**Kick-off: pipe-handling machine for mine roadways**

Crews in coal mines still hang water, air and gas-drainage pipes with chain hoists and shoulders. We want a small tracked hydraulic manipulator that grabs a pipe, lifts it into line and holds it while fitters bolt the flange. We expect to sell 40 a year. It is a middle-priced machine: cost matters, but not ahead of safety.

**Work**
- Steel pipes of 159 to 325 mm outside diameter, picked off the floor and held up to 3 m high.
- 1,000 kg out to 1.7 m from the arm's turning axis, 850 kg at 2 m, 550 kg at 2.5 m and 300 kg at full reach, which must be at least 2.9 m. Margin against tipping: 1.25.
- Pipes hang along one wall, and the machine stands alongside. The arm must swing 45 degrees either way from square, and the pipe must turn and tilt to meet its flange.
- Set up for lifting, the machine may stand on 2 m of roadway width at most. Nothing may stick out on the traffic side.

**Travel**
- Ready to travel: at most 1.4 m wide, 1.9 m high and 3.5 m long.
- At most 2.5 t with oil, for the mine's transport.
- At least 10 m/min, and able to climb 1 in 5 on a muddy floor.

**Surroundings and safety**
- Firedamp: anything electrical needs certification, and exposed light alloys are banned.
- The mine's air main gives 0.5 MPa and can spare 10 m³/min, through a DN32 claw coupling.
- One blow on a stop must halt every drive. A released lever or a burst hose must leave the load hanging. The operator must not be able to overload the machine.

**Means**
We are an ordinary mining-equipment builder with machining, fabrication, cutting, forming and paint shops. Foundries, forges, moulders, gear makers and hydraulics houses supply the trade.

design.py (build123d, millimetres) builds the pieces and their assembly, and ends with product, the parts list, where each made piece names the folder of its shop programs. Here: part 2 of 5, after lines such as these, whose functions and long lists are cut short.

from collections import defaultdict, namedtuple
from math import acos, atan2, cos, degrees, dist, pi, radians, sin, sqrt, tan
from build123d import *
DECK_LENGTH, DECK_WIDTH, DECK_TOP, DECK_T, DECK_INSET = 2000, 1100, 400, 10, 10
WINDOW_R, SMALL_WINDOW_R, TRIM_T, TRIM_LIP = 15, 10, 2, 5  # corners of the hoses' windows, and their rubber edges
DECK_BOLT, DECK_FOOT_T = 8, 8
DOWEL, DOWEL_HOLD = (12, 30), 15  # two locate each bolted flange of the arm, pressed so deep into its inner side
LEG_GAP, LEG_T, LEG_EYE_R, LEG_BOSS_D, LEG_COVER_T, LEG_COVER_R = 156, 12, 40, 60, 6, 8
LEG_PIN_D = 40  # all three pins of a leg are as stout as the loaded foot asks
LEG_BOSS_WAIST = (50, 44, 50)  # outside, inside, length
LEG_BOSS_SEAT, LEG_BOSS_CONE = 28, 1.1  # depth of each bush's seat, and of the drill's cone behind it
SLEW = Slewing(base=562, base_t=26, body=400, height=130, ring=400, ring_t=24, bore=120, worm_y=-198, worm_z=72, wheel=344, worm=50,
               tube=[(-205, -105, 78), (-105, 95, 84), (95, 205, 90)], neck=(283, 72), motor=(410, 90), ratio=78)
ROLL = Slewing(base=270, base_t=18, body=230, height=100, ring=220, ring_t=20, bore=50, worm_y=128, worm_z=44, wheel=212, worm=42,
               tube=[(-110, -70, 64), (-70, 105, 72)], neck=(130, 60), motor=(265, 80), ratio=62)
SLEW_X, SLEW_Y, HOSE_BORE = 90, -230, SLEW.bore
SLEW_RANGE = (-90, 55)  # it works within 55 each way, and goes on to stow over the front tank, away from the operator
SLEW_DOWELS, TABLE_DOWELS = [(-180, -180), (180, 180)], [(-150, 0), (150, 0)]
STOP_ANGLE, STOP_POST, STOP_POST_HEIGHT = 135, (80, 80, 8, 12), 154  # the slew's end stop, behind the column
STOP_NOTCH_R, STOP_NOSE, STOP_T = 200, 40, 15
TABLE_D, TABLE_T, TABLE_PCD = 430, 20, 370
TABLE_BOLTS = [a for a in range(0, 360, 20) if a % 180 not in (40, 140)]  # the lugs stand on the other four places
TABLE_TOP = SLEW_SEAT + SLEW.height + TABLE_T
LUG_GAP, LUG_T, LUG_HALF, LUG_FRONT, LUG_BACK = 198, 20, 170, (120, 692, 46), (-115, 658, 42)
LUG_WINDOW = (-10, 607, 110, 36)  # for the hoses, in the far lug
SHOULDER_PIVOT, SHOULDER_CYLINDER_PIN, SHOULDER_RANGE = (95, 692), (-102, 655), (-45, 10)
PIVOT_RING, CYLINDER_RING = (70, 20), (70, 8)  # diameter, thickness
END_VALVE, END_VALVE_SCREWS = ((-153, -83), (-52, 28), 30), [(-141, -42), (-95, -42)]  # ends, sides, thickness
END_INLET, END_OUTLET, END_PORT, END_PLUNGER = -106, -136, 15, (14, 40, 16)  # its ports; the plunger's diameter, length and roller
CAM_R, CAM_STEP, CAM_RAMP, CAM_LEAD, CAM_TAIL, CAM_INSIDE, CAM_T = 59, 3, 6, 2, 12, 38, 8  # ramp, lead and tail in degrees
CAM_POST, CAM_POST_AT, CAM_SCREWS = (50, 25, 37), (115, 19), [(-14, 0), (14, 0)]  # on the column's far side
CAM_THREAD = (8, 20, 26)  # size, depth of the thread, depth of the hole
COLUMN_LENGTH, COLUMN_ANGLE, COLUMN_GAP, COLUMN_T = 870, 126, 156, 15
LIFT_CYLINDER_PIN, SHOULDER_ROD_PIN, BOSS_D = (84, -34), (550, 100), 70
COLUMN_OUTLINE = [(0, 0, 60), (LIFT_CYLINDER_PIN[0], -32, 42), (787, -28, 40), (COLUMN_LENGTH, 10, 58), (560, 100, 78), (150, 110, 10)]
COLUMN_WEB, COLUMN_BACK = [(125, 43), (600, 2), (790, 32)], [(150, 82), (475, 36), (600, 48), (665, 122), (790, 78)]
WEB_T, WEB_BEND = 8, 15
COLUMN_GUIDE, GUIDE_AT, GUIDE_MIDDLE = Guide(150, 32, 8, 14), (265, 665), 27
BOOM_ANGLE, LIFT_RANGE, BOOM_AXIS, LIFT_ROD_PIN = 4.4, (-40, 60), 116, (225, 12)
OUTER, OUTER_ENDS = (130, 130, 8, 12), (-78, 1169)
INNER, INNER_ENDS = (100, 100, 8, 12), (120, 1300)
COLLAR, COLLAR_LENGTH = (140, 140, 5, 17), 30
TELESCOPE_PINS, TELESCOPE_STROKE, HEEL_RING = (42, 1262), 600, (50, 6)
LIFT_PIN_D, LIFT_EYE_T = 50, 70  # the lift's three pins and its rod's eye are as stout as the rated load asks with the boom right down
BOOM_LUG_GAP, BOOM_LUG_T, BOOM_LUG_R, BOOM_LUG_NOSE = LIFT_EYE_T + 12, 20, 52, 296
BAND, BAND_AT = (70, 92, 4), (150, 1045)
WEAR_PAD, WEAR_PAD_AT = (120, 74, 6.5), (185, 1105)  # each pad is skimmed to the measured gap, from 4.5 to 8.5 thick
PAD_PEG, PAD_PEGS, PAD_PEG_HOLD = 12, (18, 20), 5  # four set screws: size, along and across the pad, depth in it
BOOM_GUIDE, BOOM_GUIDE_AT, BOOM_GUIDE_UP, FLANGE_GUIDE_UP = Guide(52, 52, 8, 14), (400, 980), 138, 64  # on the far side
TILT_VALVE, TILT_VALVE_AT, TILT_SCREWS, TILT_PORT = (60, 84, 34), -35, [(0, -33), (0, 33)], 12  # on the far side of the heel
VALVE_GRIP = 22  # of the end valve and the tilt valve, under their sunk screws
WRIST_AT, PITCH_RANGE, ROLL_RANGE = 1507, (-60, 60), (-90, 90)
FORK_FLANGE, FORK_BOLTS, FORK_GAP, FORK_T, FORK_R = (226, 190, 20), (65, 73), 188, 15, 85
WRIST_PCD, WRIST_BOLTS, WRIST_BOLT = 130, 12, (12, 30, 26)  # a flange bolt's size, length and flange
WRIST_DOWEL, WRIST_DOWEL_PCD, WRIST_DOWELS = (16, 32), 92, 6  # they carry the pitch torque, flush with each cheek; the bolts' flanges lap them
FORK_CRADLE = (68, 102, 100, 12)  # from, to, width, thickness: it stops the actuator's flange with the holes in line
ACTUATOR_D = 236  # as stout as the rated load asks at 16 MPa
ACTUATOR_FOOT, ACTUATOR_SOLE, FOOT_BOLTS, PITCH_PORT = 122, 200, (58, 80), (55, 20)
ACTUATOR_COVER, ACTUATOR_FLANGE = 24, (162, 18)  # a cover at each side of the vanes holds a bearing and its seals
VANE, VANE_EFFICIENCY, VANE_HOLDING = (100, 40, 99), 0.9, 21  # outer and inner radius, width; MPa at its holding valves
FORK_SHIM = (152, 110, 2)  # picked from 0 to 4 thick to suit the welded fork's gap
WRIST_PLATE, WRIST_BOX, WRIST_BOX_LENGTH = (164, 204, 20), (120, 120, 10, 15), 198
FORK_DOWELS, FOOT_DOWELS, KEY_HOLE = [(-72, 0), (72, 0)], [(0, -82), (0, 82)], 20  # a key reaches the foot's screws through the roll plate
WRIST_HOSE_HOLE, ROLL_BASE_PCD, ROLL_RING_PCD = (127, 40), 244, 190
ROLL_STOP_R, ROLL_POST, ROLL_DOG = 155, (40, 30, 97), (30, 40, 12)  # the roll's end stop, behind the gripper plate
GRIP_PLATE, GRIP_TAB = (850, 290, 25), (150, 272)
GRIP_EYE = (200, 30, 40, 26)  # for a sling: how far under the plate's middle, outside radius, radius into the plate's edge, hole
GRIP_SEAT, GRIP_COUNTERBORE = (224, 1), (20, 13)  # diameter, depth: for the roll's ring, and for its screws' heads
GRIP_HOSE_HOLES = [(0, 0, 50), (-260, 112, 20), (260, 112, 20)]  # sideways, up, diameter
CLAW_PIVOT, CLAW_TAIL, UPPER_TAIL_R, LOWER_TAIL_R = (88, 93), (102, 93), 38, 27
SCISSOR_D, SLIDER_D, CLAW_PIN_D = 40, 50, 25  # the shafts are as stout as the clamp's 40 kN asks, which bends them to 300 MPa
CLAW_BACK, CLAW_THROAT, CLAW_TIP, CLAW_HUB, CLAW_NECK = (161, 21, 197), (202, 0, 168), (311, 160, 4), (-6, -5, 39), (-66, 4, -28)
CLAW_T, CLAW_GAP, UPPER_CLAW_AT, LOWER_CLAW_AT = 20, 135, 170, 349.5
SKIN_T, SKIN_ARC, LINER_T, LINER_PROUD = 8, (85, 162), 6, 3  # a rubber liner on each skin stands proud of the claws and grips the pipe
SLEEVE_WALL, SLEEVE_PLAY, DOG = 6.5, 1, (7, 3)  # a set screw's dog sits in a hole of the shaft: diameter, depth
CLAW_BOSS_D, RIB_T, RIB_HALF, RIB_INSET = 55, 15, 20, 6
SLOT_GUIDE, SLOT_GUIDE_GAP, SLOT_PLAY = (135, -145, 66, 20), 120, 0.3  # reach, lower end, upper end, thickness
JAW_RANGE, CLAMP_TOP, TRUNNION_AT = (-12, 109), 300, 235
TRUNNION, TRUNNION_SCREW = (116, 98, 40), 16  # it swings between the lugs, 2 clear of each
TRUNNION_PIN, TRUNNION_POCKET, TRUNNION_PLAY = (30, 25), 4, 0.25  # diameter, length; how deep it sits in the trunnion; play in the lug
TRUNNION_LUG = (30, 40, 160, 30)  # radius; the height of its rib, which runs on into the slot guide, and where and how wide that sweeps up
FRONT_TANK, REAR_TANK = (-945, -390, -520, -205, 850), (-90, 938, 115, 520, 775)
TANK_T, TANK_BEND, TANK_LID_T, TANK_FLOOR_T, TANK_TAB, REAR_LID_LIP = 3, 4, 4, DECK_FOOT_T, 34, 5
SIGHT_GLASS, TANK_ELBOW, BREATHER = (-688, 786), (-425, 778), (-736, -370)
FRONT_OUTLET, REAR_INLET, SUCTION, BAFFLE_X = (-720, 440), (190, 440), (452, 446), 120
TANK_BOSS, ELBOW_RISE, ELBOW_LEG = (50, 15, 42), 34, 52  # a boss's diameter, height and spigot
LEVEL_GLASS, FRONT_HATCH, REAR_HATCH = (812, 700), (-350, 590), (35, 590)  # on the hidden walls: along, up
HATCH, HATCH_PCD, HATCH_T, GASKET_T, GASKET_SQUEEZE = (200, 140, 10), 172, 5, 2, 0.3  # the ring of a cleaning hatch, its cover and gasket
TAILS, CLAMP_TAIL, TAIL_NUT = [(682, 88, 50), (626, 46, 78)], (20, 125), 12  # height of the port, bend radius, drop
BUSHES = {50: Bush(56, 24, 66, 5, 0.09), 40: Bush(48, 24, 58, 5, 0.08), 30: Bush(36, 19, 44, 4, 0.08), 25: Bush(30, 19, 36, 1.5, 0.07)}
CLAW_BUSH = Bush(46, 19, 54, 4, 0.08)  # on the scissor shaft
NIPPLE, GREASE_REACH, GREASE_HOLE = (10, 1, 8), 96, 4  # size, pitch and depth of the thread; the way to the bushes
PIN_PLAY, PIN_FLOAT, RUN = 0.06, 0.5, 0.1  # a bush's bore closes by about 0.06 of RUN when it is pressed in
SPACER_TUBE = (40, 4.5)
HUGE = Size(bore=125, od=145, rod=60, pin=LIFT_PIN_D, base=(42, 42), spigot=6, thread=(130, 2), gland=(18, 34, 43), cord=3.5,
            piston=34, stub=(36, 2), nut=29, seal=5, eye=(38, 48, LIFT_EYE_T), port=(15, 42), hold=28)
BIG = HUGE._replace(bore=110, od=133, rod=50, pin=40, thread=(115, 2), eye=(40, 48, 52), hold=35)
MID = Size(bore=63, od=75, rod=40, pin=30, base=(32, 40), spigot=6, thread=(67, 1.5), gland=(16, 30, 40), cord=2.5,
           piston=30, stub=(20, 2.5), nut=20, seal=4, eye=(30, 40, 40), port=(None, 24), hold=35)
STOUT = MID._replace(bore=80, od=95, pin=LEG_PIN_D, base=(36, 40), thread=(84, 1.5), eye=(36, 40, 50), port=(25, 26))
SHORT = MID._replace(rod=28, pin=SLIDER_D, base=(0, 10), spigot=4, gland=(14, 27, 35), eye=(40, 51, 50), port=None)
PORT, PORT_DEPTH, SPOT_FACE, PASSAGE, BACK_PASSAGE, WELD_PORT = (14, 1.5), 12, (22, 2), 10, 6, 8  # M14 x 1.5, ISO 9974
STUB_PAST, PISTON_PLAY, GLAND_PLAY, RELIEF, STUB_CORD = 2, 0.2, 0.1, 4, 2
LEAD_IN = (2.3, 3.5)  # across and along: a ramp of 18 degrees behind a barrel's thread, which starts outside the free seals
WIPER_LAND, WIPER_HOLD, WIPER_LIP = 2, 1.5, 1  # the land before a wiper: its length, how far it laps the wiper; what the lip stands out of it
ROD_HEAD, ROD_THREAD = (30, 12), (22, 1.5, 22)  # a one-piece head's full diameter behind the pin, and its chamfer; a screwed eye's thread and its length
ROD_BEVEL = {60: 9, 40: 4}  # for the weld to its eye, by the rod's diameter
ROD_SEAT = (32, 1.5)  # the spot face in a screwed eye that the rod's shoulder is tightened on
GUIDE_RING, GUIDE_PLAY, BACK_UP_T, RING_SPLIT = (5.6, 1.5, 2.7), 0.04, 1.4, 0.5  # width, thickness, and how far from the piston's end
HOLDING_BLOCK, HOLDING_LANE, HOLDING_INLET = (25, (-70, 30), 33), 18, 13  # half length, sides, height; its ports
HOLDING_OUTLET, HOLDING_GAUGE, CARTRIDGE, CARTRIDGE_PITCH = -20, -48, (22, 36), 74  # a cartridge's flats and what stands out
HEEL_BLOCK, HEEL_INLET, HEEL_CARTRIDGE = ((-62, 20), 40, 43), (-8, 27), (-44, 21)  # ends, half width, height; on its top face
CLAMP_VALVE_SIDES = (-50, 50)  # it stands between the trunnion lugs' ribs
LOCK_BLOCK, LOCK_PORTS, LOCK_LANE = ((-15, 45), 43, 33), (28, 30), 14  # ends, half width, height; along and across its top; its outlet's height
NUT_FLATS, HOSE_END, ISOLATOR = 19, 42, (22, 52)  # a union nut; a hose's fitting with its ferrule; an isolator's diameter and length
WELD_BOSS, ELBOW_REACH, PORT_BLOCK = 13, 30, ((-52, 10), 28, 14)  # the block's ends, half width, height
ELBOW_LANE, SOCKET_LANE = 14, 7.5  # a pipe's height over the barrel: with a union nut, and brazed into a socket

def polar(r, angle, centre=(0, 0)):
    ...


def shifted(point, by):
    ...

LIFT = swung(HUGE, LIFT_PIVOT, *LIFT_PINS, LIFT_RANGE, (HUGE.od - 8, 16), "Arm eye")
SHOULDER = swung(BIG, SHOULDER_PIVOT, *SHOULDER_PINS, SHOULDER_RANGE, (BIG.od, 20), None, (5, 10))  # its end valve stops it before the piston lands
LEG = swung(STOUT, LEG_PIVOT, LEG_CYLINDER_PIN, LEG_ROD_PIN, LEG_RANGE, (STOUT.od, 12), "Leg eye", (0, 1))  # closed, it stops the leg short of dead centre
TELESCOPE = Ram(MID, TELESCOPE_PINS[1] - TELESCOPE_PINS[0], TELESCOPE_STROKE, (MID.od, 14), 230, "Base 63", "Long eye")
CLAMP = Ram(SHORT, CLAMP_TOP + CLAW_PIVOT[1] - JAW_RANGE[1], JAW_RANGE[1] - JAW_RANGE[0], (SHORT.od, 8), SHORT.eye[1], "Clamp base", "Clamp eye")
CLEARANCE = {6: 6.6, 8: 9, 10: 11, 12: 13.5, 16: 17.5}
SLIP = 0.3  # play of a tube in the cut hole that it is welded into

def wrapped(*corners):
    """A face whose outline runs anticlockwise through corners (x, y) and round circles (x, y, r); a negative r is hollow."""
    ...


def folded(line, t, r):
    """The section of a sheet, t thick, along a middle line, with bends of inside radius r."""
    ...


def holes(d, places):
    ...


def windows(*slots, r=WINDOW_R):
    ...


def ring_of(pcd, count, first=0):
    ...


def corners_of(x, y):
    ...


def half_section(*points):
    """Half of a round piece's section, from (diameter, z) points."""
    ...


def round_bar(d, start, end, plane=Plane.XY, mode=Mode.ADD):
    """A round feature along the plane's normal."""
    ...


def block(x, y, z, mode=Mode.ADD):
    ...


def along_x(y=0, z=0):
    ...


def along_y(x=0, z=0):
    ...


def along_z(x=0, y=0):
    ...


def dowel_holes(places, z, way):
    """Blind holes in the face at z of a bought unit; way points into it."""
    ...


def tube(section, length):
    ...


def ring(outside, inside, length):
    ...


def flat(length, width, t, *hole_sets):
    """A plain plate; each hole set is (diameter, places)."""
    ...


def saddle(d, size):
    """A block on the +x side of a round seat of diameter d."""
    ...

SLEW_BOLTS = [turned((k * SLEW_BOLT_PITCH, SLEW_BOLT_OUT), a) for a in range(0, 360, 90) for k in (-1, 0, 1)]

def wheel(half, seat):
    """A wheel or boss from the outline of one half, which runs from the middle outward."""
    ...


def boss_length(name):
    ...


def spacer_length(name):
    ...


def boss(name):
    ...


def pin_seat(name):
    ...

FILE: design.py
def make_leg_boss():
    """Waisted between its two bush seats, where the barrel passes when the leg is right down."""
    (waist, bore, length), seat, half = LEG_BOSS_WAIST, BUSHES[LEG_PIN_D].seat, boss_length("Leg boss") / 2
    outline = [(waist, length / 2), (LEG_BOSS_D, length / 2), (LEG_BOSS_D, half - 1), (LEG_BOSS_D - 2, half), (seat + 1, half),
               (seat, half - 0.5), (seat, half - LEG_BOSS_SEAT), (bore, half - LEG_BOSS_SEAT - LEG_BOSS_CONE)]
    with BuildPart() as part:
        revolve(half_section(*outline, *((d, -z) for d, z in outline[::-1])), Axis.Z)
    return part.part


def make_claw_boss():
    return boss("Claw boss")


def make_heel_spacer():
    od, wall = SPACER_TUBE
    return ring(od, od - 2 * wall, spacer_length("Heel spacer"))


def make_lug_pin_seat():
    return pin_seat("Lug pin seat")


def make_column_pin_seat():
    return pin_seat("Column pin seat")


def make_leg_pin_seat():
    return pin_seat("Leg pin seat")


# ---------------------------------------------------------------- cylinders: z runs from the base pin to the rod pin, x along the pins
def floor_of(size):
    return size.base[1] + size.spigot


def stub_length(size):
    return size.piston + size.nut + STUB_PAST


def barrel_length(ram):
    return ram.size.spigot + stub_length(ram.size) + ram.stroke + ram.size.gland[2]


def rod_length(ram):
    return ram.closed - floor_of(ram.size) - ram.eye_foot


def port_at(ram):
    """The rod side's port opens beside the gland's nose."""
    return barrel_length(ram) - (ram.size.gland[1] + ram.size.gland[2]) / 2


def weld_bevel(size):
    return round(0.3 * (size.od - size.bore))


def base_outline(size):
    back, front, spigot, bevel = -size.base[0], size.base[1], size.bore - SLIP, weld_bevel(size)
    return [(size.od - 6, back), (size.od, back + 3), (size.od, front - bevel), (size.od - 2 * bevel, front), (spigot, front),
            (spigot, floor_of(size) - 1), (spigot - 2, floor_of(size))]


def cylinder_base(size):
    outline = base_outline(size)
    back = outline[0][1]
    with BuildPart() as base:
        revolve(half_section((0, back), *outline, (0, floor_of(size))), Axis.Z)
        if not size.port:
            round_bar(PORT[0], 0, floor_of(size), mode=Mode.SUBTRACT)
            return base.part
        (z, y), seat = size.port, size.od / 2 - SPOT_FACE[1]
        round_bar(BUSHES[size.pin].seat, -size.od, size.od, along_x(), Mode.SUBTRACT)
        if z is None:
            round_bar(PORT[0], back, back + PORT_DEPTH, along_z(0, y), Mode.SUBTRACT)
            round_bar(PORT[0] - PORT[1], back, back + PORT_DEPTH + 4, along_z(0, y), Mode.SUBTRACT)
            round_bar(BACK_PASSAGE, back, floor_of(size), along_z(0, y), Mode.SUBTRACT)
        else:
            round_bar(SPOT_FACE[0], seat, size.od, along_y(0, z), Mode.SUBTRACT)
            round_bar(PORT[0], seat - PORT_DEPTH, size.od, along_y(0, z), Mode.SUBTRACT)
            round_bar(PORT[0] - PORT[1], seat - PORT_DEPTH - 4, size.od, along_y(0, z), Mode.SUBTRACT)
            round_bar(PASSAGE, y - PASSAGE / 2 - 1, size.od, along_y(0, z), Mode.SUBTRACT)
            round_bar(PASSAGE, z, floor_of(size), along_z(0, y), Mode.SUBTRACT)
    return base.part


def barrel(ram):
    """Honed tube, threaded at its mouth."""
    s, length = ram.size, barrel_length(ram)
    thread_end, bevel = length - s.gland[0] - 1, weld_bevel(s)
    with BuildPart() as part:
        revolve(half_section((s.bore, 0), (s.od - 2 * bevel, 0), (s.od, bevel), (s.od, length), (s.thread[0], length), (s.thread[0], thread_end),
                             (s.bore + LEAD_IN[0], thread_end), (s.bore, thread_end - LEAD_IN[1])), Axis.Z)
        round_bar(WELD_PORT, 0, s.od, along_y(0, port_at(ram)), Mode.SUBTRACT)
    return part.part


def wiper_d(size):
    return size.rod + 2 * size.seal - 2


def wiper_mouth(size):
    """The gland is open to this diameter before the wiper, whose lip meets the dirt first."""
    return wiper_d(size) - 2 * WIPER_HOLD


def gland_grooves(ram):
    """(diameter, from, to) of the thread's relief, the groove of O-ring and back-up ring, the rod seal's and the wiper's."""
    s, top = ram.size, ram.head[1]
    o_ring, wide = -(s.gland[0] + s.gland[1]) / 2 - 2, round(1.45 * s.cord) + BACK_UP_T
    return [(s.thread[0] - 1.5 * s.thread[1], -RELIEF, 0), (o_ring_bore(s), o_ring - wide / 2, o_ring + wide / 2),
            (s.rod + 2 * s.seal, -2 * s.seal - 2, -2), (wiper_d(s), top - WIPER_LAND - s.seal - 1, top - WIPER_LAND)]


def gland_outline(ram):
    s, (head, top) = ram.size, ram.head
    land, nose, (a, b, c) = s.bore - GLAND_PLAY, s.bore - 8, s.gland
    return [(nose, -c), (nose, -b), (land - 2, -b), (land, 1 - b), (land, -a), (s.thread[0], (s.thread[0] - land) / 2 - a), (s.thread[0], 0),
            (head, 0), (head, top - 1), (head - 2, top)]


def spanner_holes(ram):
    return ring_of((ram.head[0] + ram.size.rod) / 2 + ram.size.seal, 2)


def gland(ram):
    s, top = ram.size, ram.head[1]
    bore, grooves = s.rod + GLAND_PLAY, gland_grooves(ram)
    with BuildPart() as part:
        revolve(half_section((bore, 1 - s.gland[2]), (bore + 1, -s.gland[2]), *gland_outline(ram), (bore, top)), Axis.Z)
        for d, start, end in grooves[:2]:
            revolve(half_section((d, start), (s.od, start), (s.od, end), (d, end)), Axis.Z, mode=Mode.SUBTRACT)
        for d, start, end in grooves[2:]:
            round_bar(d, start, end, mode=Mode.SUBTRACT)
        round_bar(wiper_mouth(s), top - WIPER_LAND, top, mode=Mode.SUBTRACT)
        for x, y in spanner_holes(ram):
            round_bar(s.seal + 2, top - s.seal - 1, top, along_z(x, y), Mode.SUBTRACT)
    return part.part


def piston_groove(size):
    return (size.bore - 2 * size.seal, size.piston / 2 - size.seal, size.piston / 2 + size.seal)


def stub_groove(size):
    """For the O-ring that seals the piston on the rod."""
    return (size.stub[0] + 1.6 * STUB_CORD, size.piston - 6 - 1.5 * STUB_CORD, size.piston - 6)


def guide_grooves(size):
    width, t, inset = GUIDE_RING
    return [(size.bore - GUIDE_PLAY - 2 * t, z, z + width + 0.2) for z in (inset, size.piston - inset - width - 0.2)]


def piston(size):
    od, bore = size.bore - PISTON_PLAY, size.stub[0] + 0.05
    grooves = sorted([piston_groove(size), *guide_grooves(size)], key=lambda groove: groove[1])
    lands = [p for root, start, end in grooves for p in ((od, start), (root, start), (root, end), (od, end))]
    with BuildPart() as part:
        revolve(half_section((bore, 0), (od - 2, 0), (od, 1), *lands, (od, size.piston - 1), (od - 2, size.piston), (bore + 2, size.piston),
                             (bore, size.piston - 1)), Axis.Z)
        round_bar(*stub_groove(size), mode=Mode.SUBTRACT)
    return part.part


def rod_outline(ram):
    """From the stub that takes piston and nut to the start of the chromed length."""
    s = ram.size
    stub, shoulder = s.stub[0], stub_length(s)
    return [(stub - 3, 0), (stub, 1.5), (stub, shoulder), (s.rod - 2, shoulder), (s.rod, shoulder + 3)]


def rod_end(ram):
    """The two rods that pull have no weld: the shoulder's head is one piece with it, and the clamp's eye is screwed on. The others have a weld's bevel."""
    s, length = ram.size, rod_length(ram)
    if ram is SHOULDER:
        (r, foot, _), (behind, edge) = s.eye, ROD_HEAD
        return [(s.rod, length), (2 * r, length + foot - behind), (2 * r, length + foot + r - edge), (2 * (r - edge), length + foot + r)]
    if ram is CLAMP:
        d, pitch, hold = ROD_THREAD
        core, start = d - 1.5 * pitch, length + 2 * pitch
        return [(s.rod, length), (core, length), (core, start), (d, start), (d, length + hold - 1), (d - 2, length + hold)]
    bevel = ROD_BEVEL[s.rod]
    return [(s.rod, length - bevel), (s.rod - 2 * bevel, length)]


def rod(ram):
    with BuildPart() as part:
        revolve(half_section((0, 0), *rod_outline(ram), *rod_end(ram), (0, rod_end(ram)[-1][1])), Axis.Z)
    return part.part


def eye(ram):
    r, _, t = ram.size.eye
    half = (ram.size.rod / 2 + r) / 2
    with BuildPart() as part:
        with BuildSketch():
            add(wrapped((0, 0, r), (-ram.eye_foot, half), (-ram.eye_foot, -half)))
            holes(BUSHES[ram.size.pin].seat, [(0, 0)])
        extrude(amount=t)
    return part.part


def make_lift_barrel():
    return barrel(LIFT)


def make_lift_rod():
    return rod(LIFT)


def make_lift_gland():
    return gland(LIFT)


def make_shoulder_barrel():
    return barrel(SHOULDER)


def make_shoulder_rod():
    (r, foot, t), neck = BIG.eye, rod_length(SHOULDER)
    with BuildPart() as part:
        add(rod(SHOULDER))
        for side in (-1, 1):
            block((side * t / 2, side * 2 * r), (-r, r), (neck, neck + foot + r), Mode.SUBTRACT)
        round_bar(BUSHES[BIG.pin].seat, -r, r, along_x(0, neck + foot), Mode.SUBTRACT)
    return part.part


def make_shoulder_gland():
    return gland(SHOULDER)


def make_leg_barrel():
    return barrel(LEG)


def make_leg_rod():
    return rod(LEG)


def make_leg_gland():
    return gland(LEG)


def make_telescope_barrel():
    return barrel(TELESCOPE)


def make_telescope_rod():
    return rod(TELESCOPE)


def make_telescope_gland():
    return gland(TELESCOPE)


def make_clamp_barrel():
    return barrel(CLAMP)


def make_clamp_rod():
    return rod(CLAMP)


def make_clamp_gland():
    return gland(CLAMP)


def make_base_125():
    return cylinder_base(HUGE)


def make_piston_125():
    return piston(HUGE)


def make_base_110():
    return cylinder_base(BIG)


def make_piston_110():
    return piston(BIG)


def make_arm_eye():
    return eye(LIFT)


def make_base_80():
    return cylinder_base(STOUT)


def make_piston_80():
    return piston(STOUT)


def make_leg_eye():
    return eye(LEG)


def make_base_63():
    return cylinder_base(MID)


def make_piston_63():
    return piston(MID)


def make_clamp_base():
    return cylinder_base(SHORT)


def make_clamp_eye():
    foot, axis = CLAMP.eye_foot + ROD_SEAT[1], along_x(0, SHORT.eye[2] / 2)
    with BuildPart() as part:
        add(eye(CLAMP._replace(eye_foot=foot)))
        round_bar(ROD_SEAT[0], -foot, -CLAMP.eye_foot, axis, Mode.SUBTRACT)
        round_bar(ROD_THREAD[0], -CLAMP.eye_foot, 0, axis, Mode.SUBTRACT)
    return part.part


def make_long_eye():
    return eye(TELESCOPE)


def make_trunnion():
    width, depth, t = TRUNNION
    with BuildPart() as part:
        with BuildSketch():
            RectangleRounded(width, depth, 8)
            holes(SHORT.od + 0.1, [(0, 0)])
        extrude(amount=t)
        for side in (-1, 1):
            round_bar(TRUNNION_SCREW, 0, side * width, along_x(0, t / 2), Mode.SUBTRACT)
            round_bar(TRUNNION_PIN[0], side * (width / 2 - TRUNNION_POCKET), side * width, along_x(0, t / 2), Mode.SUBTRACT)
    return part.part


def make_trunnion_pin():
    """Passes through a lug into the trunnion's pocket, where its screw holds it."""
    d, half = TRUNNION_PIN[0] - PIN_PLAY, TRUNNION_PIN[1] / 2
    return wheel([(d, half - 0.5), (d - 1, half)], CLEARANCE[TRUNNION_SCREW])


SQUEEZE, SEAL_PLAY = 0.12, 0.3  # of a seal's depth, and mm to each wall of its groove


def seal(*section):
    with BuildPart() as part:
        revolve(half_section(*section), Axis.Z)
    return part.part


def piston_seal(size):
    """Double-acting, of polyurethane, with a crown that bears on the barrel."""
    root, start, end = piston_groove(size)
    crown, foot, a, b = size.bore + 2 * SQUEEZE * size.seal, root + 0.6 * size.seal, start + SEAL_PLAY, end - SEAL_PLAY
    return seal((root, a), (foot, a), (crown, a + 0.6 * size.seal), (crown, b - 0.6 * size.seal), (foot, b), (root, b))


def rod_seal(size):
    """A U-cup, open toward the oil."""
    od, lip, width = size.rod + 2 * size.seal, size.rod - 2 * SQUEEZE * size.seal, 2 * (size.seal - SEAL_PLAY)
    return seal((lip, 0), (lip + size.seal / 2, 0), (size.rod + size.seal, 0.7 * width), (od - size.seal / 2, 0), (od, 0), (od, width),
                (size.rod + 0.2, width), (lip, width / 2))


def wiper(size):
    """Its heel snaps into the groove, and its lip stands out of the gland."""
    od, neck, lip = wiper_d(size), wiper_mouth(size) - 2 * SEAL_PLAY, size.rod - 2 * SQUEEZE * (size.seal - 1)
    width = size.seal + 1 - 2 * SEAL_PLAY
    tip = width + SEAL_PLAY + WIPER_LAND + WIPER_LIP
    return seal((size.rod + 1, 0), (od, 0), (od, width), (neck, width), (neck, tip - WIPER_LIP), (size.rod + 1, tip), (lip, tip), (lip, 0.7 * width))


def o_ring_bore(size):
    return round(size.bore - 1.6 * size.cord, 1)


def o_ring(size):
    with BuildPart() as part:
        Torus((o_ring_bore(size) + size.cord) / 2, size.cord / 2)
    return part.part


def split_ring(outside, inside, length):
    with BuildPart() as part:
        add(ring(outside, inside, length))
        block((0, outside), (-RING_SPLIT / 2, RING_SPLIT / 2), (0, length), Mode.SUBTRACT)
    return part.part


def back_up_ring(size):
    """It lies on the O-ring's dry side."""
    return split_ring(size.bore, o_ring_bore(size), BACK_UP_T)


def guide_ring(size):
    """Keeps the piston off the bore."""
    return split_ring(size.bore - GUIDE_PLAY, guide_grooves(size)[0][0], GUIDE_RING[0])


def stub_ring(size):
    with BuildPart() as part:
        Torus((size.stub[0] + STUB_CORD) / 2, STUB_CORD / 2)
    return part.part


def elbow(lane, width, nut):
    """Stands on z = 0; the line leaves toward -x."""
    with BuildPart() as part:
        round_bar(WELD_PORT - 0.2, -3, 0)
        block((-8, 8), (-width / 2, width / 2), (0, lane))
        round_bar(width, -8, 8, along_x(0, lane))
        round_bar(width - 1, -ELBOW_REACH, -8, along_x(0, lane))
        if nut:
            hexagon(NUT_FLATS, -ELBOW_REACH, -ELBOW_REACH / 2, along_x(0, lane))
        round_bar(4.5, -3, lane, mode=Mode.SUBTRACT)
        round_bar(6, -ELBOW_REACH, 4, along_x(0, lane), Mode.SUBTRACT)
    return part.part


def make_weld_elbow():
    return elbow(ELBOW_LANE, 15, True)


def make_socket_elbow():
    """Low enough for the inner boom's corner: its pipe is brazed in, and has no nut."""
    return elbow(SOCKET_LANE, 12, False)


def make_port_block():
    """Saddles the lift's barrel, whose crown is z = 0; the line leaves toward -x."""
    ends, half, top = PORT_BLOCK
    with BuildPart() as part:
        block(ends, (-half, half), (-8, top))
        chamfer(part.faces().sort_by(Axis.Z)[-1].edges(), 2)
        round_bar(HUGE.od, *ends, along_x(0, -HUGE.od / 2), Mode.SUBTRACT)
        round_bar(WELD_PORT, -1, SOCKET_LANE + 1, mode=Mode.SUBTRACT)
        round_bar(7, ends[0], 6, along_x(0, SOCKET_LANE), Mode.SUBTRACT)
    return part.part


def make_weld_port():
    with BuildPart() as port:
        revolve(half_section((4.5, -3), (WELD_PORT - 0.2, -3), (WELD_PORT - 0.2, 0), (SPOT_FACE[0], 0), (SPOT_FACE[0], WELD_BOSS),
                             (PORT[0], WELD_BOSS), (PORT[0], WELD_BOSS - PORT_DEPTH), (4.5, WELD_BOSS - PORT_DEPTH)), Axis.Z)
    return port.part


def hexagon(flats, start, end, plane=Plane.XY, mode=Mode.ADD):
    with BuildSketch(plane.offset(start)) as sketch:
        RegularPolygon(flats / 2, 6, major_radius=False)
    extrude(sketch.sketch, end - start, mode=mode)


def hollow_screw(lane, top):
    """The stud, sealing ring and sunk head of the screw that holds a valve on its cylinder's port."""
    round_bar(PORT[0], -10, 0)
    round_bar(SPOT_FACE[0] - 2, 0, SPOT_FACE[1] + 1)
    round_bar(PASSAGE, -10, lane + PASSAGE / 2, mode=Mode.SUBTRACT)
    hexagon(10, top - 6, top, mode=Mode.SUBTRACT)


def cartridge(plane):
    flats, length = CARTRIDGE
    hexagon(flats, 0, length / 2, plane)
    round_bar(flats - 4, length / 2, length, plane)


def counterbalance_valve(sides, *gauge_ports):
    """Two inlets and any gauge port toward -x; toward +x two cartridges and the outlet to the other chamber."""
    half, _, top = HOLDING_BLOCK
    with BuildPart() as valve:
        block((-half, half), sides, (SPOT_FACE[1] + 1, top))
        for k in (-1, 1):
            cartridge(along_x(sum(sides) / 2 + k * CARTRIDGE_PITCH / 2, HOLDING_LANE).offset(half))
        hollow_screw(HOLDING_LANE, top)
        for y, side in (*((y, -1) for y in (-HOLDING_INLET, HOLDING_INLET, *gauge_ports)), (HOLDING_OUTLET, 1)):
            round_bar(PORT[0], side * half, side * (half - PORT_DEPTH), along_x(y, HOLDING_LANE), Mode.SUBTRACT)
        round_bar(PASSAGE, -half, PASSAGE / 2 + 1, along_x(-HOLDING_INLET, HOLDING_LANE), Mode.SUBTRACT)
        round_bar(PASSAGE - 1, -HOLDING_INLET, 0, along_y(0, HOLDING_LANE), Mode.SUBTRACT)
    return valve.part


def make_holding_valve():
    return counterbalance_valve(HOLDING_BLOCK[1], HOLDING_GAUGE)


def make_clamp_valve():
    return counterbalance_valve(CLAMP_VALVE_SIDES)


HEEL_OUTLET = shifted(polar(MID.od / 2 + SOCKET_LANE, 45), (-MID.port[1], 0))


def make_heel_valve():
    """The telescope's double counterbalance valve, behind its base: inlets and cartridges face the boom's open heel."""
    ends, half, top = HEEL_BLOCK
    with BuildPart() as valve:
        block(ends, (-half, half), (SPOT_FACE[1] + 1, top))
        hollow_screw(HOLDING_LANE, top)
        for k in (-1, 1):
            cartridge(along_z(HEEL_CARTRIDGE[0], k * HEEL_CARTRIDGE[1]).offset(top))
            round_bar(PORT[0], top - PORT_DEPTH, top, along_z(HEEL_INLET[0], k * HEEL_INLET[1]), Mode.SUBTRACT)
        round_bar(WELD_PORT, 0, PORT_DEPTH, along_z(*HEEL_OUTLET), Mode.SUBTRACT)
    return valve.part


LOCK_PORT_PLACES = [(LOCK_PORTS[0], k * LOCK_PORTS[1]) for k in (-1, 0, 1)]


def make_lock_valve():
    """Double pilot-operated check valve: two inlets on top with the gauge port between them, two cartridges toward -x, the rod side's outlet toward +x."""
    (back, front), half, top = LOCK_BLOCK
    with BuildPart() as valve:
        block((back, front), (-half, half), (SPOT_FACE[1] + 1, top))
        hollow_screw(LOCK_LANE, top)
        for k in (-1, 1):
            hexagon(CARTRIDGE[0], back - 8, back, along_x(k * LOCK_PORTS[1], HOLDING_LANE))
        for place in LOCK_PORT_PLACES:
            round_bar(PORT[0], top - PORT_DEPTH, top, along_z(*place), Mode.SUBTRACT)
        round_bar(SPOT_FACE[0] - 2, front, front + PORT_DEPTH, along_x(LOCK_PORTS[1], LOCK_LANE))
        round_bar(PORT[0], front, front + PORT_DEPTH, along_x(LOCK_PORTS[1], LOCK_LANE), Mode.SUBTRACT)
    return valve.part

def make_hose_end():
    """A straight stud, and on it a hose's swivel nut and ferrule."""
    with BuildPart() as end:
        round_bar(PORT[0], -10, TAIL_NUT)
        hexagon(NUT_FLATS, 0, TAIL_NUT / 2)
        hexagon(NUT_FLATS, TAIL_NUT / 2 + 2, TAIL_NUT + 7)
        round_bar(15, TAIL_NUT, HOSE_END)
        round_bar(6, -10, HOSE_END, mode=Mode.SUBTRACT)
    return end.part


def make_isolator():
    """A sealed piston inside it passes a locked chamber's pressure on to a sensing hose, but none of its oil."""
    d, length = ISOLATOR
    with BuildPart() as part:
        round_bar(PORT[0], -10, 0)
        round_bar(d - 1, 0, length - 10)
        hexagon(d, length - 10, length)
        round_bar(3, -10, 0, mode=Mode.SUBTRACT)
        round_bar(3, length - 10, length, mode=Mode.SUBTRACT)
    return part.part


def sunk_screw_holes(places, top):
    """For the M8 cap screws of a valve that lies on z = 0."""
    for place in places:
        round_bar(CLEARANCE[8], 0, top, along_z(*place), Mode.SUBTRACT)
        round_bar(15, VALVE_GRIP, top, along_z(*place), Mode.SUBTRACT)


def make_end_valve():
    """Both of the shoulder's lines pass through it. Plunger out, it shuts the feed that leans the column forward; plunger in, the other."""
    ends, sides, top = END_VALVE
    d, length, _ = END_PLUNGER
    with BuildPart() as valve:
        block(ends, sides, (0, top))
        sunk_screw_holes(END_VALVE_SCREWS, top)
        round_bar(d + RUN, ends[1] - length, ends[1], along_x(0, top / 2), Mode.SUBTRACT)
        for x in (END_INLET, END_OUTLET):
            for y in (-END_PORT, END_PORT):
                round_bar(PORT[0], top - PORT_DEPTH, top, along_z(x, y), Mode.SUBTRACT)
    return valve.part


def make_end_plunger():
    (d, length, roller), middle = END_PLUNGER, END_VALVE[2] / 2
    centre = -CAM_R - roller / 2
    with BuildPart() as plunger:
        round_bar(d, centre - length, centre + 4, along_x(0, middle))
        round_bar(roller, middle - CAM_T / 2, middle + CAM_T / 2, along_z(centre))
    return plunger.part


def make_tilt_valve():
    """A damped pendulum inside it joins its two ports while the boom points below level."""
    length, width, top = TILT_VALVE
    with BuildPart() as valve:
        with BuildSketch():
            RectangleRounded(length, width, 8)
        extrude(amount=top)
        sunk_screw_holes(TILT_SCREWS, top)
        for x in (-TILT_PORT, TILT_PORT):
            hexagon(14, top, top + TAIL_NUT, along_z(x))
    return valve.part


def hose_tail(r, drop, straight=TAIL_NUT):
    """A straight stud, and on it a bent tube with a swivel nut: it leaves z = 0 upward and ends toward -x."""
    with BuildPart() as tail:
        with BuildLine(Plane.XZ):
            FilletPolyline((0, -10), (0, straight + r), (-r - drop, straight + r), radius=r)
        with BuildSketch(Plane.XY.offset(-10)):
            Circle(5)
        sweep()
        round_bar(PORT[0], -10, 0)
        hexagon(NUT_FLATS, 0, straight / 2)
        round_bar(PORT[0], 0, straight)
        hexagon(NUT_FLATS, straight / 2 + 2, straight + 7)
        round_bar(15, -r - drop, -r - drop + 30, along_x(0, straight + r))
        hexagon(NUT_FLATS, -r - drop + 30, -r - drop + 30 + TAIL_NUT, along_x(0, straight + r))
        round_bar(6, -10, straight, mode=Mode.SUBTRACT)
    return tail.part


def make_long_tail():
    return hose_tail(*TAILS[0][1:])


def make_short_tail():
    return hose_tail(*TAILS[1][1:])


def make_clamp_tail():
    return hose_tail(*CLAMP_TAIL)


ROLL_SCREWS, ROLL_DOWELS, GRIP_DOWELS = ring_of(ROLL_BASE_PCD, 6, 30), ring_of(ROLL_BASE_PCD, 2), ring_of(ROLL_RING_PCD, 2, 90)


def slewing_housing(unit):
    worm, top = along_x(unit.worm_y, unit.worm_z), unit.height - unit.ring_t - 2
    with BuildPart() as housing:
        with BuildSketch():
            if unit is SLEW:
                RegularPolygon(unit.base / 2, 8, major_radius=False, rotation=22.5)
            else:
                Circle(unit.base / 2)
        extrude(amount=unit.base_t)
        round_bar(unit.body, unit.base_t, top)
        for start, end, d in unit.tube:
            round_bar(d, start, end, worm)
        round_bar(unit.ring + 4, top, unit.height, mode=Mode.SUBTRACT)
        round_bar(unit.wheel + 2, unit.base_t, top, mode=Mode.SUBTRACT)
        round_bar(unit.wheel - 90, unit.base_t, top)  # inner race
        round_bar(unit.bore, 0, top, mode=Mode.SUBTRACT)
        round_bar(unit.worm + 0.2, unit.tube[0][0] + 15, unit.tube[-1][1], worm, Mode.SUBTRACT)
        for x, y in SLEW_BOLTS if unit is SLEW else ROLL_SCREWS:
            round_bar(CLEARANCE[16] if unit is SLEW else 12, 0, unit.base_t, along_z(x, y), Mode.SUBTRACT)
        dowel_holes(SLEW_DOWELS if unit is SLEW else ROLL_DOWELS, 0, 1)
    return housing.part


def slewing_ring(unit):
    under, race = unit.height - unit.ring_t, unit.wheel - 89.8
    places, d = ([polar(TABLE_PCD / 2, a + 90) for a in TABLE_BOLTS], 16) if unit is SLEW else (ring_of(ROLL_RING_PCD, 6), 12)
    with BuildPart() as part:
        revolve(half_section((race, unit.base_t + 0.2), (unit.wheel, unit.base_t + 0.2), (unit.wheel, under), (unit.ring, under),
                             (unit.ring, unit.height), (unit.bore, unit.height), (unit.bore, under), (race, under)), Axis.Z)
        for x, y in places:
            round_bar(d, under + 2, unit.height, along_z(x, y), Mode.SUBTRACT)
        dowel_holes(TABLE_DOWELS if unit is SLEW else GRIP_DOWELS, unit.height, -1)
    return part.part


def slewing_worm(unit):
    """Worm on two taper roller bearings, with the motor's shaft and rotor."""
    worm, start, end = along_x(unit.worm_y, unit.worm_z), unit.tube[0][0] + 16, unit.tube[-1][1]
    with BuildPart() as part:
        round_bar(25, start, unit.motor[0] - 30, worm)
        for a, b in ((start, start + 20), (-45, 45), (end - 21, end - 1), (unit.motor[0] - 60, unit.motor[0] - 30)):
            round_bar(unit.worm, a, b, worm)
    return part.part


def slewing_motor(unit):
    worm, start, (neck_end, neck), (end, d) = along_x(unit.worm_y, unit.worm_z), unit.tube[-1][1], unit.neck, unit.motor
    inward = -1 if unit.worm_y > 0 else 1
    with BuildPart() as motor:
        round_bar(neck, start, neck_end, worm)
        round_bar(d, neck_end, end, worm)
        block((end - 85, end - 10), (unit.worm_y, unit.worm_y + inward * (d / 2 + 18)), (unit.worm_z - 24, unit.worm_z + 24))  # port block
        round_bar(25.2, start, end - 29, worm, Mode.SUBTRACT)
        round_bar(unit.worm + 0.2, end - 61, end - 29, worm, Mode.SUBTRACT)
    return motor.part


# ---------------------------------------------------------------- turntable and column
def make_turntable():
    """Its underside is faced after welding; a notch in its rim passes the stop's nose over the slew's range."""
    last, first = (STOP_ANGLE - end for end in SLEW_RANGE)
    middle = (first + last) / 2
    apex = polar(-STOP_NOSE / 2 / sin(radians(middle - first)), middle)
    with BuildPart() as table:
        with BuildSketch():
            Circle(TABLE_D / 2)
            add(wrapped(apex, *(polar(TABLE_D, a, apex) for a in (first, middle, last))), mode=Mode.SUBTRACT)
            Circle(STOP_NOTCH_R)
            holes(HOSE_BORE, [(0, 0)])
            holes(CLEARANCE[16], [polar(TABLE_PCD / 2, a + 90) for a in TABLE_BOLTS])
            holes(DOWEL[0], TABLE_DOWELS)
        extrude(amount=TABLE_T)
    return table.part


def lug(*hose_windows):
    with BuildPart() as part:
        with BuildSketch():
            add(wrapped((-LUG_HALF, TABLE_TOP), (LUG_HALF, TABLE_TOP), LUG_FRONT, LUG_BACK))
            holes(40, [SHOULDER_PIVOT, SHOULDER_CYLINDER_PIN])
            windows(*hose_windows, r=SMALL_WINDOW_R)
        extrude(amount=LUG_T)
    return part.part


def make_near_lug():
    return lug()


def make_far_lug():
    with BuildPart() as part:
        add(lug(LUG_WINDOW))
        for place in END_VALVE_SCREWS:
            round_bar(8, 0, LUG_T, along_z(*shifted(place, SHOULDER_PIVOT)), Mode.SUBTRACT)
    return part.part


def make_pivot_ring():
    return ring(PIVOT_RING[0], 40, PIVOT_RING[1])


def make_cylinder_ring():
    return ring(CYLINDER_RING[0], 40, CYLINDER_RING[1])


def make_column_side():
    with BuildPart() as side:
        with BuildSketch():
            add(wrapped(*COLUMN_OUTLINE))
            holes(BOSS_D + SLIP, [(0, 0)])
            holes(40, [SHOULDER_ROD_PIN])
            holes(LIFT_PIN_D, [LIFT_CYLINDER_PIN, (COLUMN_LENGTH, 0)])
        extrude(amount=COLUMN_T)
    return side.part


def column_plate(line):
    with BuildPart() as part:
        extrude(folded(line, WEB_T, WEB_BEND), COLUMN_GAP, dir=(0, 0, 1))
    return part.part


def make_column_web():
    return column_plate(COLUMN_WEB)


def make_column_back():
    return column_plate(COLUMN_BACK)


def make_cam_post():
    top, (size, thread_depth, hole_depth) = CAM_POST[2], CAM_THREAD
    with BuildPart() as post:
        add(flat(*CAM_POST))
        for place in CAM_SCREWS:
            round_bar(size, top - thread_depth, top, along_z(*place), Mode.SUBTRACT)
            round_bar(size - 1.2, top - hole_depth, top, along_z(*place), Mode.SUBTRACT)
    return post.part


def make_shoulder_cam():
    """In the column's places. Its rim steps up at the back end of the shoulder's range, and down at the forward end."""
    forward, back = (180 - COLUMN_ANGLE - end for end in SHOULDER_RANGE)
    (x, y), (length, width, _), high = CAM_POST_AT, CAM_POST, CAM_R + CAM_STEP
    meets = lambda r, edge: 90 - degrees(acos(edge / r))
    arcs = [(high, meets(high, y + width / 2), back), (CAM_R, back + CAM_RAMP, forward - CAM_LEAD - CAM_RAMP),
            (CAM_R - CAM_STEP, forward - CAM_LEAD, forward + CAM_TAIL), (CAM_INSIDE, forward + CAM_TAIL, meets(CAM_INSIDE, y - width / 2))]
    with BuildPart() as cam:
        with BuildSketch():
            with BuildLine():
                rims = [CenterArc((0, 0), r, start, end - start) for r, start, end in arcs]
                for a, b in zip(rims, rims[1:]):
                    Line(a @ 1, b @ 0)
                Polyline(rims[-1] @ 1, (x + length / 2, y - width / 2), (x + length / 2, y + width / 2), rims[0] @ 0)
            make_face()
            holes(CLEARANCE[8], [shifted(p, CAM_POST_AT) for p in CAM_SCREWS])
        extrude(amount=CAM_T, dir=(0, 0, 1))
    return cam.part


def hose_guide(size):
    half = size.span / 2
    with BuildPart() as guide:
        with BuildLine(Plane.YZ):
            FilletPolyline((-half, 0), (-half, size.height), (half, size.height), (half, 0), radius=size.bend)
        with BuildSketch():
            with Locations((0, -half)):
                Circle(size.rod / 2)
        sweep()
    return guide.part


def make_column_guide():
    return hose_guide(COLUMN_GUIDE)


def make_boom_guide():
    return hose_guide(BOOM_GUIDE)


# ---------------------------------------------------------------- boom; a tube's z runs forward, its y upward
HEEL_PIN_AT, INNER_PIN_AT = TELESCOPE_PINS[0] - OUTER_ENDS[0], TELESCOPE_PINS[1] - INNER_ENDS[0]
OUTER_PEGS = [(across, WEAR_PAD_AT[1] - OUTER_ENDS[0] + along) for along, across in corners_of(*PAD_PEGS)]
INNER_PEGS = [(across, WEAR_PAD_AT[0] - INNER_ENDS[0] + along) for along, across in corners_of(*PAD_PEGS)]
TILT_TAPS = [(up, TILT_VALVE_AT - OUTER_ENDS[0] + along) for along, up in TILT_SCREWS]


def boom_tube(section, ends, pin_at, pegs):
    with BuildPart() as boom:
        add(tube(section, ends[1] - ends[0]))
        round_bar(30, -section[0], section[0], along_x(0, pin_at), Mode.SUBTRACT)
        for across, z in pegs:
            for plane in (along_x(across, z), along_y(across, z)):
                round_bar(PAD_PEG, -section[0], section[0], plane, Mode.SUBTRACT)
    return boom.part


def make_outer_boom():
    with BuildPart() as boom:
        add(boom_tube(OUTER, OUTER_ENDS, HEEL_PIN_AT, OUTER_PEGS))
        for place in TILT_TAPS:
            round_bar(8, -OUTER[0], 0, along_x(*place), Mode.SUBTRACT)
    return boom.part


def make_inner_boom():
    return boom_tube(INNER, INNER_ENDS, INNER_PIN_AT, INNER_PEGS)


def make_collar():
    return tube(COLLAR, COLLAR_LENGTH)


def make_boom_band():
    with BuildPart() as band:
        with BuildSketch():
            RectangleRounded(*BAND[:2], 5)
        extrude(amount=BAND[2])
    return band.part


def make_heel_ring():
    return ring(HEEL_RING[0], 30, HEEL_RING[1])


def make_boom_lug():
    under = BOOM_AXIS - OUTER[1] / 2
    with BuildPart() as part:
        with BuildSketch():
            add(wrapped((0, 0, BOOM_LUG_R), (*LIFT_ROD_PIN, 38), (BOOM_LUG_NOSE, under - 3), (BOOM_LUG_NOSE, under), (-BOOM_LUG_R - 10, under)))
            holes(BOSS_D + SLIP, [(0, 0)])
            holes(LIFT_PIN_D, [LIFT_ROD_PIN])
        extrude(amount=BOOM_LUG_T)
    return part.part


def make_wear_pad():
    return flat(*WEAR_PAD, (PAD_PEG + SLIP, corners_of(*PAD_PEGS)))


# ---------------------------------------------------------------- wrist
FORK_BOLT_PLACES = [(k * FORK_BOLTS[0], side * FORK_BOLTS[1]) for side in (-1, 1) for k in (-1, 0, 1)]
FORK_LENGTH = WRIST_AT - INNER_ENDS[1] - 2 * FORK_FLANGE[2]


def fork_flange(bolt_hole):
    with BuildPart() as part:
        with BuildSketch():
            RectangleRounded(*FORK_FLANGE[:2], 8)
            holes(bolt_hole, FORK_BOLT_PLACES)
            holes(DOWEL[0], FORK_DOWELS)
            holes(60, [(0, 0)])
        extrude(amount=FORK_FLANGE[2])
    return part.part


def make_boom_flange():
    return fork_flange(16)


def make_fork_flange():
    return fork_flange(CLEARANCE[16])


def make_fork_cheek():
    half = FORK_FLANGE[1] / 2 - 3
    with BuildPart() as cheek:
        with BuildSketch():
            add(wrapped((0, 0, FORK_R), (-FORK_LENGTH, half), (-FORK_LENGTH, -half)))
            holes(CLEARANCE[12], ring_of(WRIST_PCD, WRIST_BOLTS))
            holes(WRIST_DOWEL[0], ring_of(WRIST_DOWEL_PCD, WRIST_DOWELS))
        extrude(amount=FORK_T)
    return cheek.part


def make_fork_cradle():
    return saddle(ACTUATOR_FLANGE[0] + SLIP, FORK_CRADLE)


def make_fork_shim():
    outside, inside, t = FORK_SHIM
    with BuildPart() as shim:
        with BuildSketch():
            Circle(outside / 2)
            holes(inside, [(0, 0)])
            holes(CLEARANCE[12], ring_of(WRIST_PCD, WRIST_BOLTS))
        extrude(amount=t)
    return shim.part


ACTUATOR_HALF = FORK_GAP / 2 - FORK_SHIM[2]


def make_pitch_shaft():
    """The vane actuator's shaft with its two flanges, which stand still in the fork."""
    half, (rim, flange) = ACTUATOR_HALF, ACTUATOR_FLANGE
    outline = [(2 * VANE[1], half - flange), (rim, half - flange), (rim, half), (0, half)]
    with BuildPart() as shaft:
        revolve(half_section(*outline, *((d, -z) for d, z in outline[::-1])), Axis.Z)
        for side in (-1, 1):
            for x, y in ring_of(WRIST_PCD, WRIST_BOLTS):
                round_bar(WRIST_BOLT[0], side * half, side * (half - flange + 1), along_z(x, y), Mode.SUBTRACT)
            for x, y in ring_of(WRIST_DOWEL_PCD, WRIST_DOWELS):
                round_bar(WRIST_DOWEL[0], side * half, side * (half - DOWEL_HOLD - 1), along_z(x, y), Mode.SUBTRACT)
    return shaft.part


def make_pitch_housing():
    half = VANE[2] / 2 + ACTUATOR_COVER
    with BuildPart() as housing:
        with BuildSketch():
            add(wrapped((0, 0, ACTUATOR_D / 2), (ACTUATOR_FOOT, -ACTUATOR_SOLE / 2), (ACTUATOR_FOOT, ACTUATOR_SOLE / 2)))
            holes(2 * VANE[1] + 0.2, [(0, 0)])
        extrude(amount=half, both=True)
        for z, y in corners_of(*FOOT_BOLTS):
            round_bar(16, ACTUATOR_FOOT - 26, ACTUATOR_FOOT, along_x(y, z), Mode.SUBTRACT)
        for z, y in FOOT_DOWELS:
            round_bar(DOWEL[0], ACTUATOR_FOOT - DOWEL_HOLD - 1, ACTUATOR_FOOT, along_x(y, z), Mode.SUBTRACT)
        for side in (-1, 1):
            round_bar(20, -ACTUATOR_D / 2, -ACTUATOR_SOLE / 2, along_y(PITCH_PORT[0], side * PITCH_PORT[1]))
    return housing.part


def make_wrist_plate():
    with BuildPart() as plate:
        with BuildSketch():
            RectangleRounded(*WRIST_PLATE[:2], 10)
            holes(CLEARANCE[16], corners_of(*FOOT_BOLTS))
            holes(DOWEL[0], FOOT_DOWELS)
        extrude(amount=WRIST_PLATE[2])
    return plate.part


def make_wrist_box():
    with BuildPart() as box:
        add(tube(WRIST_BOX, WRIST_BOX_LENGTH))
        round_bar(WRIST_HOSE_HOLE[1], -WRIST_BOX[0], 0, along_x(0, WRIST_HOSE_HOLE[0]), Mode.SUBTRACT)
    return box.part


def make_roll_plate():
    """The roll drive's seat is faced after welding."""
    with BuildPart() as plate:
        with BuildSketch():
            low, half = -ROLL_STOP_R - ROLL_POST[1] / 2 - 5, ROLL_POST[0] / 2 + 5
            add(wrapped((0, 0, ROLL.base / 2 + 4), (-half, low), (half, low)))
            holes(ROLL.bore, [(0, 0)])
            holes(CLEARANCE[12], ROLL_SCREWS)
            holes(DOWEL[0], ROLL_DOWELS)
            holes(KEY_HOLE, corners_of(*FOOT_BOLTS))
        extrude(amount=WRIST_PLATE[2])
    return plate.part


def make_roll_post():
    return flat(*ROLL_POST)


def make_roll_dog():
    return flat(*ROLL_DOG)


# ---------------------------------------------------------------- gripper
def make_gripper_plate():
    """Its lower edge runs out into a lifting eye, which stays above the lowest point of the open claws."""
    half, high, (tab, top), (down, eye_r, bend, eye_hole) = GRIP_PLATE[0] / 2, GRIP_PLATE[1] / 2, GRIP_TAB, GRIP_EYE
    side = [(eye_r + bend, -high - bend, -bend), (half - 15, 15 - high, 15), (half - 15, high - 15, 15), (tab / 2 + 70, high + 70, -70),
            (tab / 2 - 15, top - 15, 15)]
    with BuildPart() as plate:
        with BuildSketch():
            add(wrapped((0, -down, eye_r), *side, *((-x, y, r) for x, y, r in side[::-1])))
            holes(eye_hole, [(0, -down)])
            holes(CLEARANCE[12], ring_of(ROLL_RING_PCD, 6))
            holes(DOWEL[0], GRIP_DOWELS)
            for x, y, d in GRIP_HOSE_HOLES:
                holes(d, [(x, y)])
        extrude(amount=GRIP_PLATE[2])
        round_bar(GRIP_SEAT[0], 0, GRIP_SEAT[1], mode=Mode.SUBTRACT)  # milled after welding
        for x, y in ring_of(ROLL_RING_PCD, 6):
            round_bar(GRIP_COUNTERBORE[0], GRIP_PLATE[2] - GRIP_COUNTERBORE[1], GRIP_PLATE[2], along_z(x, y), Mode.SUBTRACT)
    return plate.part


def rib(*below):
    """Carries a claw boss in a saddle."""
    out, up = CLAW_PIVOT
    with BuildPart() as part:
        with BuildSketch():
            add(wrapped(*below, (out, up + RIB_HALF), (0, up + RIB_HALF + 15)))
            holes(CLAW_BOSS_D, [CLAW_PIVOT])
        extrude(amount=RIB_T)
    return part.part


def make_inner_rib():
    return rib((0, CLAW_PIVOT[1] - RIB_HALF - 25), (CLAW_PIVOT[0], CLAW_PIVOT[1] - RIB_HALF))


def make_end_rib():
    low = 8 - GRIP_PLATE[1] / 2
    return rib((0, low), (22, low), (68, -20), (68, CLAW_PIVOT[1]))


SLOT_ENDS = (JAW_RANGE[0] - CLAW_PIVOT[1] - 2, JAW_RANGE[1] - CLAW_PIVOT[1] + 2)


def make_slot_guide():
    out, low, high, t = SLOT_GUIDE
    with BuildPart() as guide:
        with BuildSketch():
            add(wrapped((0, low), (out - 20, low + 20, 20), (out - 20, high - 20, 20), (0, high)))
            with Locations((CLAW_PIVOT[0], sum(SLOT_ENDS) / 2)):
                SlotCenterToCenter(SLOT_ENDS[1] - SLOT_ENDS[0], SLIDER_D + SLOT_PLAY, rotation=90, mode=Mode.SUBTRACT)
        extrude(amount=t)
    return guide.part


def make_trunnion_lug():
    """Runs down the plate's tab as a rib, and is welded to the end of its slot guide."""
    (r, rib_height, sweep_at, sweep_r), (_, _, low, t) = TRUNNION_LUG, SLOT_GUIDE
    with BuildPart() as part:
        with BuildSketch():
            add(wrapped((0, low), (rib_height, low), (rib_height + sweep_r, sweep_at, -sweep_r), (CLAW_PIVOT[0], TRUNNION_AT, r), (0, GRIP_TAB[1] - 8)))
            holes(TRUNNION_PIN[0] + TRUNNION_PLAY, [(CLAW_PIVOT[0], TRUNNION_AT)])
        extrude(amount=t)
    return part.part


def claw(middle_hole, tail_hole, tail_r):
    """One half of the scissor, about the shaft that both halves share."""
    tail = (-CLAW_TAIL[0], -CLAW_TAIL[1])
    with BuildPart() as part:
        with BuildSketch():
            add(wrapped((*tail, tail_r), CLAW_HUB, (*CLAW_THROAT[:2], -CLAW_THROAT[2]), CLAW_TIP, CLAW_BACK, CLAW_NECK))
            holes(middle_hole, [(0, 0)])
            holes(tail_hole, [tail])
        extrude(amount=CLAW_T)
    return part.part


def make_upper_claw():
    return claw(CLAW_BUSH.seat, SLIDER_D, UPPER_TAIL_R)


def make_lower_claw():
    return claw(SCISSOR_D, CLAW_PIN_D, LOWER_TAIL_R)


LINER_R = CLAW_THROAT[2] - LINER_PROUD


def shell(r, t, width):
    """Rolled about the middle of the claws' throat."""
    with BuildPart() as part:
        with BuildSketch():
            with BuildLine():
                inside = CenterArc(CLAW_THROAT[:2], r, SKIN_ARC[0], SKIN_ARC[1] - SKIN_ARC[0])
                outside = CenterArc(CLAW_THROAT[:2], r + t, SKIN_ARC[0], SKIN_ARC[1] - SKIN_ARC[0])
                Line(inside @ 0, outside @ 0)
                Line(inside @ 1, outside @ 1)
            make_face()
        extrude(amount=width, dir=(0, 0, 1))
    return part.part


def make_claw_skin():
    return shell(LINER_R + LINER_T, SKIN_T, CLAW_GAP)


def make_claw_liner():
    return shell(LINER_R, LINER_T, CLAW_GAP - 2)


def sleeve_d(d):
    return d + SLEEVE_PLAY + 2 * SLEEVE_WALL


def sleeve(d):
    """Its tapped hole takes the set screw that locks the shaft, or the nipple that greases the bushes."""
    with BuildPart() as part:
        add(ring(sleeve_d(d), d + SLEEVE_PLAY, CLAW_GAP))
        round_bar(NIPPLE[0], 0, d, along_x(0, CLAW_GAP / 2), Mode.SUBTRACT)
    return part.part


def make_claw_sleeve():
    return sleeve(SCISSOR_D)


def make_tail_sleeve():
    return sleeve(SLIDER_D)


SHAFTS = {"Scissor shaft": (SCISSOR_D, LOWER_CLAW_AT), "Slider shaft": (SLIDER_D, UPPER_CLAW_AT)}  # diameter, and the claws that it is locked in
SHAFT_END, SHAFT_LEAD = CLAW_GAP / 2 + CLAW_T, (1, 3)  # beyond the middle of those claws; its lead-in, across and along


def shaft(name):
    (d, at), (across, along) = SHAFTS[name], SHAFT_LEAD
    d, half = d - PIN_PLAY, at + SHAFT_END
    outline = [(d, half - along), (d - 2 * across, half), (0, half)]
    with BuildPart() as part:
        revolve(half_section(*outline, *((x, -z) for x, z in outline[::-1])), Axis.Z)
        for z in (-at, at):
            round_bar(DOG[0] + 0.2, d / 2 - DOG[1], d, along_x(0, z), Mode.SUBTRACT)
    return part.part


def make_scissor_shaft():
    return shaft("Scissor shaft")


def make_slider_shaft():
    return shaft("Slider shaft")


# ---------------------------------------------------------------- tanks and console, drawn where they stand above the deck
WALL_FOOT = DECK_TOP + TANK_FLOOR_T


def wall_line(tank, near):
    """The middle line of a tank's near and rear walls, or of its far and front walls."""
    x0, x1, y0, y1, _ = tank
    h = TANK_T / 2
    return [(x0, y0 + h), (x1 - h, y0 + h), (x1 - h, y1 - TANK_T)] if near else [(x1, y1 - h), (x0 + h, y1 - h), (x0 + h, y0 + TANK_T)]


def wall_height(tank):
    return tank[4] - TANK_LID_T - WALL_FOOT


def tank_wall(tank, near, side_holes=(), end_holes=()):
    """A hole is (along, up, diameter)."""
    with BuildPart() as wall:
        extrude(folded(wall_line(tank, near), TANK_T, TANK_BEND), wall_height(tank), dir=(0, 0, 1))
        for x, z, d in side_holes:
            round_bar(d, -DECK_WIDTH, DECK_WIDTH, along_y(x, z - WALL_FOOT), Mode.SUBTRACT)
        for y, z, d in end_holes:
            round_bar(d, -DECK_LENGTH, DECK_LENGTH, along_x(y, z - WALL_FOOT), Mode.SUBTRACT)
    return wall.part


BOSS_HOLE, HATCH_SCREWS = TANK_BOSS[2] + SLIP, ring_of(HATCH_PCD, 6)


def make_front_tank_near():
    return tank_wall(FRONT_TANK, True, [(*SIGHT_GLASS, BOSS_HOLE)], [(*TANK_ELBOW, BOSS_HOLE)])


def make_front_tank_far():
    return tank_wall(FRONT_TANK, False, [(*FRONT_OUTLET, BOSS_HOLE)], [(*FRONT_HATCH, HATCH[1])])


def make_rear_tank_near():
    return tank_wall(REAR_TANK, True)


def make_rear_tank_far():
    return tank_wall(REAR_TANK, False, [(*LEVEL_GLASS, BOSS_HOLE), (*REAR_HATCH, HATCH[1])], [(*REAR_INLET, BOSS_HOLE), (*SUCTION, BOSS_HOLE)])


def hatch_disc(t, *hole_sets):
    with BuildPart() as part:
        with BuildSketch():
            Circle(HATCH[0] / 2)
            for d, places in hole_sets:
                holes(d, places)
        extrude(amount=t)
    return part.part


def make_hatch_ring():
    """Welded on the wall inside and out, so that its threads don't open into the tank."""
    return hatch_disc(HATCH[2], (HATCH[1], [(0, 0)]), (DECK_BOLT, HATCH_SCREWS))


def make_hatch_gasket():
    return hatch_disc(GASKET_T, (HATCH[1], [(0, 0)]), (CLEARANCE[DECK_BOLT], HATCH_SCREWS))


def make_hatch_cover():
    return hatch_disc(HATCH_T, (CLEARANCE[DECK_BOLT], HATCH_SCREWS))
